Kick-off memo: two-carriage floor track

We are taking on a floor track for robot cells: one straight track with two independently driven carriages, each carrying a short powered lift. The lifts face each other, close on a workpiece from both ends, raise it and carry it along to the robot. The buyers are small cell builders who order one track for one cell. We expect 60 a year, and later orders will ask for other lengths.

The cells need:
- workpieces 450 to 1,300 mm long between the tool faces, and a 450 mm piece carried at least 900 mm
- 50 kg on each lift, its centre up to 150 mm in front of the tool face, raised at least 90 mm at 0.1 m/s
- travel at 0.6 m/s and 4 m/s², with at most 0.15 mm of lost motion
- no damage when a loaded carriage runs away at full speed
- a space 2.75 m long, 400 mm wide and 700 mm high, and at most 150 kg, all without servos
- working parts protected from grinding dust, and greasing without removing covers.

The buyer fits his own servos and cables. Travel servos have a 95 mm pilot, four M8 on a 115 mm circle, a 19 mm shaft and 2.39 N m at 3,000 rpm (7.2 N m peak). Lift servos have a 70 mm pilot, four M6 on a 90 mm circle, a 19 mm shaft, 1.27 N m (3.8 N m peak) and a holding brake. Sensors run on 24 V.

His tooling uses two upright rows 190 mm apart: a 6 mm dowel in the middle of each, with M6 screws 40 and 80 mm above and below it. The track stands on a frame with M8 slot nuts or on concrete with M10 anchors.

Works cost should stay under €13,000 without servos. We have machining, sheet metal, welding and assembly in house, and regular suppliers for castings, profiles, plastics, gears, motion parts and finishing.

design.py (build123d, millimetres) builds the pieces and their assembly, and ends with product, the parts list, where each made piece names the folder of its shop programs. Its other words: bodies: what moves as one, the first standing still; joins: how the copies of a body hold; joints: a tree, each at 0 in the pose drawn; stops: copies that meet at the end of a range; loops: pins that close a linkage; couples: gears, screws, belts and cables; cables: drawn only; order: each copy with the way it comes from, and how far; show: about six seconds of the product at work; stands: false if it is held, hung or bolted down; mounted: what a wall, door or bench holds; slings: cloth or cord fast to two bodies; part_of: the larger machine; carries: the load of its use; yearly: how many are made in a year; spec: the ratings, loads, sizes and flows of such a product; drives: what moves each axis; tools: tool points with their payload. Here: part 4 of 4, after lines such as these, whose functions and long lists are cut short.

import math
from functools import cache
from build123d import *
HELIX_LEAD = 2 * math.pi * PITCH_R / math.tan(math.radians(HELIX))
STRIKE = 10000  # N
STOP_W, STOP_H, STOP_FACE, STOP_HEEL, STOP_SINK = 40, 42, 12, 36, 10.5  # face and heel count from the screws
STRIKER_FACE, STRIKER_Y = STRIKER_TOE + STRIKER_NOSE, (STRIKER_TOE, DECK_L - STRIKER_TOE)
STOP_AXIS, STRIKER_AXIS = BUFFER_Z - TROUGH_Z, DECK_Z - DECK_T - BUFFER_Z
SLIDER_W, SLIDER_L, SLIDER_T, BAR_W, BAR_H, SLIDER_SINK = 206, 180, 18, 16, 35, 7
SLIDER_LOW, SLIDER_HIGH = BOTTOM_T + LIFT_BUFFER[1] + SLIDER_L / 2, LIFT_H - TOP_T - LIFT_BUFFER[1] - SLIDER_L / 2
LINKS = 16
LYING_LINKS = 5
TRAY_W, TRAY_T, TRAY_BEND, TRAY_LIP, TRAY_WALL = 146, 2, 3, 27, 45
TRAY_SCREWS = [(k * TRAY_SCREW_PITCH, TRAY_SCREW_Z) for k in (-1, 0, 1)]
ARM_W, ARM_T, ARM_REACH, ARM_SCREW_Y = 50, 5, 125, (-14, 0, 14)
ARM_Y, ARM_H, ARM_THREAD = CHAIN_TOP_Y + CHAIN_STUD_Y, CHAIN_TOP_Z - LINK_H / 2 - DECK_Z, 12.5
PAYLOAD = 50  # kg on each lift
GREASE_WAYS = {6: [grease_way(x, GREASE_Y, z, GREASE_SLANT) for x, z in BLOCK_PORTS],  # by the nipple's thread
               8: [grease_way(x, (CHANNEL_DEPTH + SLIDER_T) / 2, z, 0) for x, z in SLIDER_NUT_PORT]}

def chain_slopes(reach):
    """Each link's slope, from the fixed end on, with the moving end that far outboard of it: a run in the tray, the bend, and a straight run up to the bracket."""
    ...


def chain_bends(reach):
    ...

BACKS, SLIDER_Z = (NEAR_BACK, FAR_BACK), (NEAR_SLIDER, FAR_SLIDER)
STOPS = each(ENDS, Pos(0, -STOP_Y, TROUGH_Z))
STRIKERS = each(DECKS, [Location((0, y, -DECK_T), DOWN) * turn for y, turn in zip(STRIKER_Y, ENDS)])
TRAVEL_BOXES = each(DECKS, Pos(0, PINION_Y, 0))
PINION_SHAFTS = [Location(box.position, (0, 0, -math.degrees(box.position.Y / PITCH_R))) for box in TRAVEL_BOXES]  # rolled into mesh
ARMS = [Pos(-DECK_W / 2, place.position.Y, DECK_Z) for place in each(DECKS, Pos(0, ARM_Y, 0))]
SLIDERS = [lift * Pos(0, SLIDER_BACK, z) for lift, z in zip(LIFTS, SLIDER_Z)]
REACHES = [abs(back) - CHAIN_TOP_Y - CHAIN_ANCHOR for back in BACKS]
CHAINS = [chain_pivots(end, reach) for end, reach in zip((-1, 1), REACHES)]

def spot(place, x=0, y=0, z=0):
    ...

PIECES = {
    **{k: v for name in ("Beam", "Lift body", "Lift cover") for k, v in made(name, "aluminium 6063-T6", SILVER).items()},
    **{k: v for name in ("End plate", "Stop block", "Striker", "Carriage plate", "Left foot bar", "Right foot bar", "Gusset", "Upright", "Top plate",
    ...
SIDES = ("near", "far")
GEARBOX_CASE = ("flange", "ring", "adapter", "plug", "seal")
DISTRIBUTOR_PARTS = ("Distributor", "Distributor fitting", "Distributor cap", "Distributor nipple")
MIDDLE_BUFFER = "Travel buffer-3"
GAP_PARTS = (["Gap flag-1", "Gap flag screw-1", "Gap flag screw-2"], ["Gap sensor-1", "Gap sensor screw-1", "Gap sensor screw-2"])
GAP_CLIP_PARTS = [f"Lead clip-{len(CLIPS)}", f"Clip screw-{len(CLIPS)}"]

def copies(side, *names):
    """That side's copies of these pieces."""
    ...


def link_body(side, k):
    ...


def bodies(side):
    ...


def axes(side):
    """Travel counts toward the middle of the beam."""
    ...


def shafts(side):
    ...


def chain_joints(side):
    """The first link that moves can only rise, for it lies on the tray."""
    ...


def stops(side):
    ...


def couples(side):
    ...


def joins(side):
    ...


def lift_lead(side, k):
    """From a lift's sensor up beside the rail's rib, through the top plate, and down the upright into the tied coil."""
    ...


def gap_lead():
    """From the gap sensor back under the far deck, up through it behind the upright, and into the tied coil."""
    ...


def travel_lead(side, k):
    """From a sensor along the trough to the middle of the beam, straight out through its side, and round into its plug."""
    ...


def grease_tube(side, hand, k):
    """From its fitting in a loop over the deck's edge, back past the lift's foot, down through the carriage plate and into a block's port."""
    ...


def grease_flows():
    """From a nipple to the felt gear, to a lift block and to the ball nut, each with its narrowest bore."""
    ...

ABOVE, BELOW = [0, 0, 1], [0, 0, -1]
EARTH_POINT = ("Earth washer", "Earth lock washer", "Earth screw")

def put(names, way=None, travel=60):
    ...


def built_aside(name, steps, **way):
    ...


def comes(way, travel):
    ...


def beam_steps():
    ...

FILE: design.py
def carriage_steps(side):
    def of(*names):
        return copies(side, *names)

    name, front, back = SIDES[side], [0, 1 - 2 * side, 0], [0, 2 * side - 1, 0]
    strikers = [step for k, striker in enumerate(of("Striker"))
                for step in built_aside(f"{name} striker {k + 1}", [put([striker]), put(of("Striker dowel")[2 * k:2 * k + 2], ABOVE)], **comes(BELOW, 60))]
    odd = [put([part], BELOW) for part in GAP_CLIP_PARTS] if side else [put([MIDDLE_BUFFER], front)]
    gearbox_parts = of(*(f"Travel gearbox {part}" for part in (*GEARBOX_CASE, "input", "output")))
    keyway = spot(Location((0, 0, 0), PINION_SHAFTS[side].orientation), x=1)
    return [
        put(of("Travel block"), back, 950),
        *built_aside(f"{name} end stop", [put(of("Stop block")), put(of("Stop dowel"), BELOW), put(of("Travel buffer"), front)], **comes(ABOVE, 80)),
        put(of("Stop screw"), ABOVE, 80),
        put(of("Sensor")[:2], ABOVE), put(of("Sensor screw")[:2], ABOVE), put(of("Lead clip")[:-1], ABOVE), put(of("Clip screw")[:-1], ABOVE),
        *built_aside(f"{name} deck", [
            put(of("Carriage plate")), *strikers, put(of("Striker screw"), BELOW), *odd,
            put(GAP_PARTS[side][:1], [-1, 0, 0], 100), put(GAP_PARTS[side][1:], [-1, 0, 0], 100),
            put(of("Travel flag"), BELOW), put(of("Flag screw")[:2], BELOW), put(of("Felt spindle", "Felt gear"), BELOW, 80),
        ], path=[[-6, 0, 0], [0, 0, 100]]),
        put(of("Carriage screw"), ABOVE), put(of("Adjusting plate"), ABOVE), put(of("Adjusting screw"), ABOVE),
        *(put(of(part)[1:], ABOVE) for part in EARTH_POINT),
        *built_aside(f"{name} travel drive", [
            put(gearbox_parts), put(of("Key")[:1], keyway, 80), put(of("Pinion"), BELOW), put(of("Pinion washer"), BELOW), put(of("Pinion screw"), BELOW),
        ], **comes(ABOVE, 90), lead=-HELIX_LEAD, at=spot(TRAVEL_BOXES[side])),
        {"put": of("Travel gearbox screw")[::2], "path": [[0, 0, 20], [100 * v for v in back]]},
        {"put": of("Travel gearbox screw")[1::2], "path": [[0, 0, 20], [100 * v for v in front]]},
        put(of("Push screw"), [-1, 0, 0], 80),
    ]


def lift_steps(side):
    def of(*names):
        return copies(side, *names)

    name, front, back = SIDES[side], [0, 1 - 2 * side, 0], [0, 2 * side - 1, 0]
    inner, outer, buffers = of("Fixed bearing inner"), of("Fixed bearing outer"), of("Lift buffer")
    mouths = [SLIDERS[side] * mouth for ways in GREASE_WAYS.values() for mouth, _ in ways]
    nipples = [put([nipple], list(mouth.z_axis.direction), 20) for nipple, mouth in zip(of("Block nipple", "Housing nipple"), mouths)]
    gearbox_parts = of(*(f"Lift gearbox {part}" for part in (*GEARBOX_CASE, "input", "output")))
    return [
        put(of("Lift body")), put(of("Plate dowel")[:2], BELOW), put(of("Plate dowel")[2:], ABOVE), put(of("Lift rail"), front), put(of("Lift rail screw"), front),
        put(of("Sensor")[2:], front, 80), put(of("Sensor screw")[2:], front, 80),
        put(of("Lead clip")[-1:], front, 80), put(of("Clip screw")[-1:], front, 80), put(of("Lift block"), BELOW, 300),
        *built_aside(f"{name} spindle", [
            put(of("Ball screw", "Ball nut")), put(of("Nut housing"), ABOVE, 220), put(of("Nut flange screw"), BELOW, 140),
            *built_aside(f"{name} pinned block", [put(of("Bearing block")), put(of("Bearing block dowel"), back)], **comes(ABOVE, 100)),
            put([inner[0], outer[0]], ABOVE, 80), put([inner[1], outer[1]], ABOVE, 80), put(of("Bearing cap"), ABOVE), put(of("Bearing spacer"), ABOVE),
            put(of("Locknut"), ABOVE), put(of("Bearing cap screw"), ABOVE), put(of("Lower coupling hub"), ABOVE), put(of("Coupling spider"), ABOVE),
        ], **comes(front, 80)),
        put(of("Bearing block screw"), front, 80), put(of("Housing key", "Housing seal", "Block seal"), front),
        *built_aside(f"{name} flagged slider", [put(of("Slider")), *nipples, put(of("Lift flag"), back), put(of("Flag screw")[2:], back)], **comes(front, 80)),
        put(of("Slider screw"), front),
        *built_aside(f"{name} lift foot", [put(of("Bottom plate")), put(buffers[:2], ABOVE)], **comes(BELOW, 60)), put(of("Bottom plate screw"), BELOW),
        put(of("Floating bearing inner", "Floating bearing outer"), BELOW), put(of("Circlip"), BELOW),
        *built_aside(f"{name} lift head", [put(of("Top plate")), put(buffers[2:], BELOW), put(of("Lift grommet"), ABOVE)], **comes(ABOVE, 60)),
        put(of("Top plate screw"), ABOVE),
        put(of("Nut housing screw"), front),
        *built_aside(f"{name} lift drive", [put(gearbox_parts), put(of("Key")[1:], front, 80), put(of("Upper coupling hub"), BELOW)], **comes(ABOVE, 90)),
        {"put": of("Lift gearbox screw")[::2], "path": [[0, 0, 24], [60 * v for v in back]]},
        {"put": of("Lift gearbox screw")[1::2], "path": [[0, 0, 24], [60 * v for v in front]]},
        put(of("Lift cover"), front), put(of("Cover screw"), front),
    ]


def tower_steps(side):
    """Each gusset goes onto the deck by itself, on its one dowel. Upright and lift stand on the deck while their screws are tightened, which sets them plumb."""
    def of(*names):
        return copies(side, *names)

    def footed_gusset(k, hand):
        return built_aside(f"{name} {hand.lower()} gusset", [
            put(of("Gusset")[k:k + 1]), put(of("Foot dowel")[k:k + 1], BELOW), put(of(f"{hand} foot bar"), BELOW), put(of("Gusset foot screw")[3 * k:3 * k + 3], BELOW),
        ], **comes(ABOVE, 150))

    name, front, back = SIDES[side], [0, 1 - 2 * side, 0], [0, 2 * side - 1, 0]
    return [
        *footed_gusset(0, "Left"), *footed_gusset(1, "Right"), put(of("Upright"), front, 200), put(of("Gusset back screw"), front), put(of("Foot screw"), ABOVE, 500),
        *built_aside(f"{name} lift", lift_steps(side), **comes(front, 200)), put(of("Upright screw"), back, 200), put(of("Cable tie"), back, 200),
        *(put(of(part), [1 - 2 * side, 0, 0]) for part in ("Lock strap", "Lock strap screw")),
    ]


def tray_steps():
    studded = [put(["Middle chain tray-1"]), put(copies(0, "Tray stud") + copies(1, "Tray stud"), BELOW)]
    lengths = [[put(["Chain tray-1"], [-1, 0, 0])], built_aside("studded tray", studded, **comes([-1, 0, 0], 60)), [put(["Chain tray-2"], [-1, 0, 0])]]
    count = len(TRAY_SCREWS)
    return [step for k, length in enumerate(lengths)
            for step in (*length, put([f"Tray screw-{k * count + n + 1}" for n in range(count)], [-1, 0, 0], 200))]


def chain_steps(side):
    def of(*names):
        return copies(side, *names)

    slopes, pins = [0, *chain_slopes(REACHES[side]), 180], of("Chain pin")
    steps = [put(of("Chain fixed end"))]
    for k, link in enumerate(of("Chain link", "Chain moving end")):
        heading = math.radians(slopes[k] + slopes[k + 1]) / 2
        steps += [put([link], [0, (2 * side - 1) * math.cos(heading), math.sin(heading)], 70),
                  put([pins[2 * k]], [1 - 2 * side, 0, 0], 20), put([pins[2 * k + 1]], [2 * side - 1, 0, 0], 20)]
    return [*built_aside(f"{SIDES[side]} studded bracket", [put(of("Chain bracket")), put(of("Bracket stud"), BELOW, 80)], **comes([-1, 0, 0], 200)),
            put(of("Chain bracket screw"), [-1, 0, 0], 200), *(put(of(part)[:1], [-1, 0, 0], 200) for part in EARTH_POINT),
            *built_aside(f"{SIDES[side]} chain", steps, path=[[0, 0, TRAY_LIP + 3], [-TRAY_W, 0, 0]]),
            put(of("Tray nut", "Bracket nut"), ABOVE, 100)]


def cover_steps(side):
    def of(*names):
        return copies(side, *names)

    front, back, frames = [0, 1 - 2 * side, 0], [0, 2 * side - 1, 0], of("Bellows frame")
    return [put(of("End plate"), back), put(of("End plate screw"), back), put(frames, ABOVE, 100), put(of("End frame screw"), front, 30),
            put(of("Carriage frame screw")[:3], back, 30), put(of("Carriage frame screw")[3:], front, 30),
            *(put(names, [(1 - 2 * side) * (1 - 2 * k), 0, 0], 25) for k in (0, 1) for names in (of("Skirt")[k:k + 1], of("Skirt screw")[2 * k:2 * k + 2]))]


def distributor_steps(side):
    return [put(copies(side, "Distributor seal"), ABOVE), put(copies(side, *DISTRIBUTOR_PARTS), [0, 1 - 2 * side, 0]), put(copies(side, "Distributor screw"), ABOVE)]


# ======== At work: close on a load, raise it, carry it along, set it down and let go

def drive(start, end, seconds, steps):
    """Both carriages go from start to end, and their chains roll with them."""
    moves = []
    for step in range(1, steps + 1):
        share, move = (1 - math.cos(math.pi * step / steps)) / 2, {}
        for side, name in enumerate(SIDES):
            travel = move[f"{name} travel"] = round(start[side] + share * (end[side] - start[side]), 1)
            drawn, now = chain_bends(REACHES[side]), chain_bends(REACHES[side] - travel)
            move.update({link_body(side, k): round(now[k] - drawn[k], 3) for k in range(LYING_LINKS, LINKS) if k not in FREE_LINKS})
        moves.append({"move": move, "seconds": seconds / steps, "steady": True})
    return moves


def lift_to(height, seconds):
    return {"move": {f"{name} lift": height - z for name, z in zip(SIDES, SLIDER_Z)}, "seconds": seconds}


PICK, PLACE = (-100, 270), (270, -100)
FREE_LINKS = (9, LINKS - 1)

product = {
    "name": "Robot floor track with two carriages and two lifts",
    "yearly": 60,
    "part_of": "robot cell, whose builder fits the four servo motors",
    "pieces": PIECES,
    "bodies": {"beam": ["Beam-1"], **bodies(0), **bodies(1)},
    "joins": [*joins(0), *joins(1), ["Beam grommet-1", "Beam-1", "snap"]],
    "joints": axes(0) + axes(1) + shafts(0) + shafts(1) + chain_joints(0) + chain_joints(1),
    "stops": stops(0) + stops(1),
    "couples": couples(0) + couples(1),
    "loops": [{"between": [link_body(side, LINKS - 1), f"{name} carriage"], "at": spot(CHAINS[side][-1]), "axis": [1, 0, 0]} for side, name in enumerate(SIDES)],
    "slings": [["Near bellows-1", "beam", "near carriage"], ["Middle bellows-1", "near carriage", "far carriage"], ["Far bellows-1", "beam", "far carriage"]],
    # Sold without motors. A carriage takes a servo with a 100 mm flange, whose drive is set to 750 W (2.39 N m, 7.2 at peak, 3000 rpm).
    # A lift takes a 400 W servo with an 80 mm flange and a brake (1.27 N m, 3.8 at peak). It needs 0.48 N m for slider and payload, and 1200 rpm for 0.1 m/s.
    # Its thrust is 1.44 kN, or 4.3 kN and 15 N m on the coupling at peak. An overrun brings 1.3 J, and with peak torque loads screw and bearings with under 6 kN.
    "drives": [],
    "tools": [{"on": f"Slider-{side + 1}", "at": spot(SLIDERS[side], y=BAR_H), "payload_kg": PAYLOAD} for side in (0, 1)],
    "carries": [{"on": [f"Slider-{side + 1}"], "newtons": 10 * PAYLOAD} for side in (0, 1)],
    # Supply: one 24 V rail, fused in the buyer's cabinet, 0.18 A for eleven sensors. Each lead has three cores: 24 V, 0 V and its signal.
    # Travel limit and home sensors, four: leads clipped along the trough, each with an M8 plug in the sensor box, whose M12 connector leads on to four controller inputs.
    # Gap sensor, one, the inward limit of both carriages: its lead is coiled with those of the far lift, and goes the same way to one controller input.
    # Lift limit and home sensors, six: open-ended leads, coiled on each upright; the buyer joins them to a cable in the chain, to six controller inputs.
    # Motors, brakes, encoders and the stop circuit are the buyer's. Their cables take the empty chains, with an earth lead between each side's two earth screws.
    "cables": [*(lift_lead(side, k) for side in (0, 1) for k in range(3)), *(travel_lead(side, k) for side in (0, 1) for k in range(2)),
               gap_lead(), *(grease_tube(side, hand, k) for side in (0, 1) for hand in (-1, 1) for k in range(2))],
    # The bare frames are screwed on first, and the bellows' cuffs are pressed onto them. The distributors go on last: their fittings reach over the middle bellows.
    "order": [*beam_steps(), *carriage_steps(0), *carriage_steps(1), *tower_steps(0), *tower_steps(1),
              put(["Beam grommet-1", *copies(0, "Sensor plug"), *copies(1, "Sensor plug")], [-1, 0, 0]),
              *tray_steps(), *chain_steps(0), *chain_steps(1), *cover_steps(0), *cover_steps(1),
              put(["Near bellows-1", "Middle bellows-1", "Far bellows-1"], ABOVE, 100), *distributor_steps(0), *distributor_steps(1)],
    "show": [lift_to(SLIDER_LOW + 5, 0.5), *drive((0, 0), PICK, 1, 16), lift_to(SLIDER_HIGH - 5, 1.2), *drive(PICK, PLACE, 1.4, 20),
             lift_to(SLIDER_LOW + 5, 1.2), *drive(PLACE, (0, 0), 1, 16)],
    "stands": False,
    "mounted": ["Beam-1"],
    "spec": {"size": [358, 2430, 626], "grams": 120000, "volts": 24,
             "flows": grease_flows(),
             "loads": [{"on": "Stop block-1", "newtons": STRIKE, "way": [0, -1, 0], "at": spot(STOPS[0], y=STOP_FACE, z=STOP_AXIS)},
                       {"on": "Striker-1", "newtons": STRIKE, "way": [0, 1, 0], "at": spot(STRIKERS[0], y=STRIKER_FACE, z=STRIKER_AXIS)},
                       {"on": "Slider-1", "newtons": 6000, "way": BELOW}, {"on": "Slider-1", "newtons": 1070, "way": [0, -1, 0]},
                       {"on": "Chain bracket-1", "newtons": 200, "way": BELOW, "at": spot(ARMS[0], x=-ARM_REACH, z=ARM_H)}]},
}
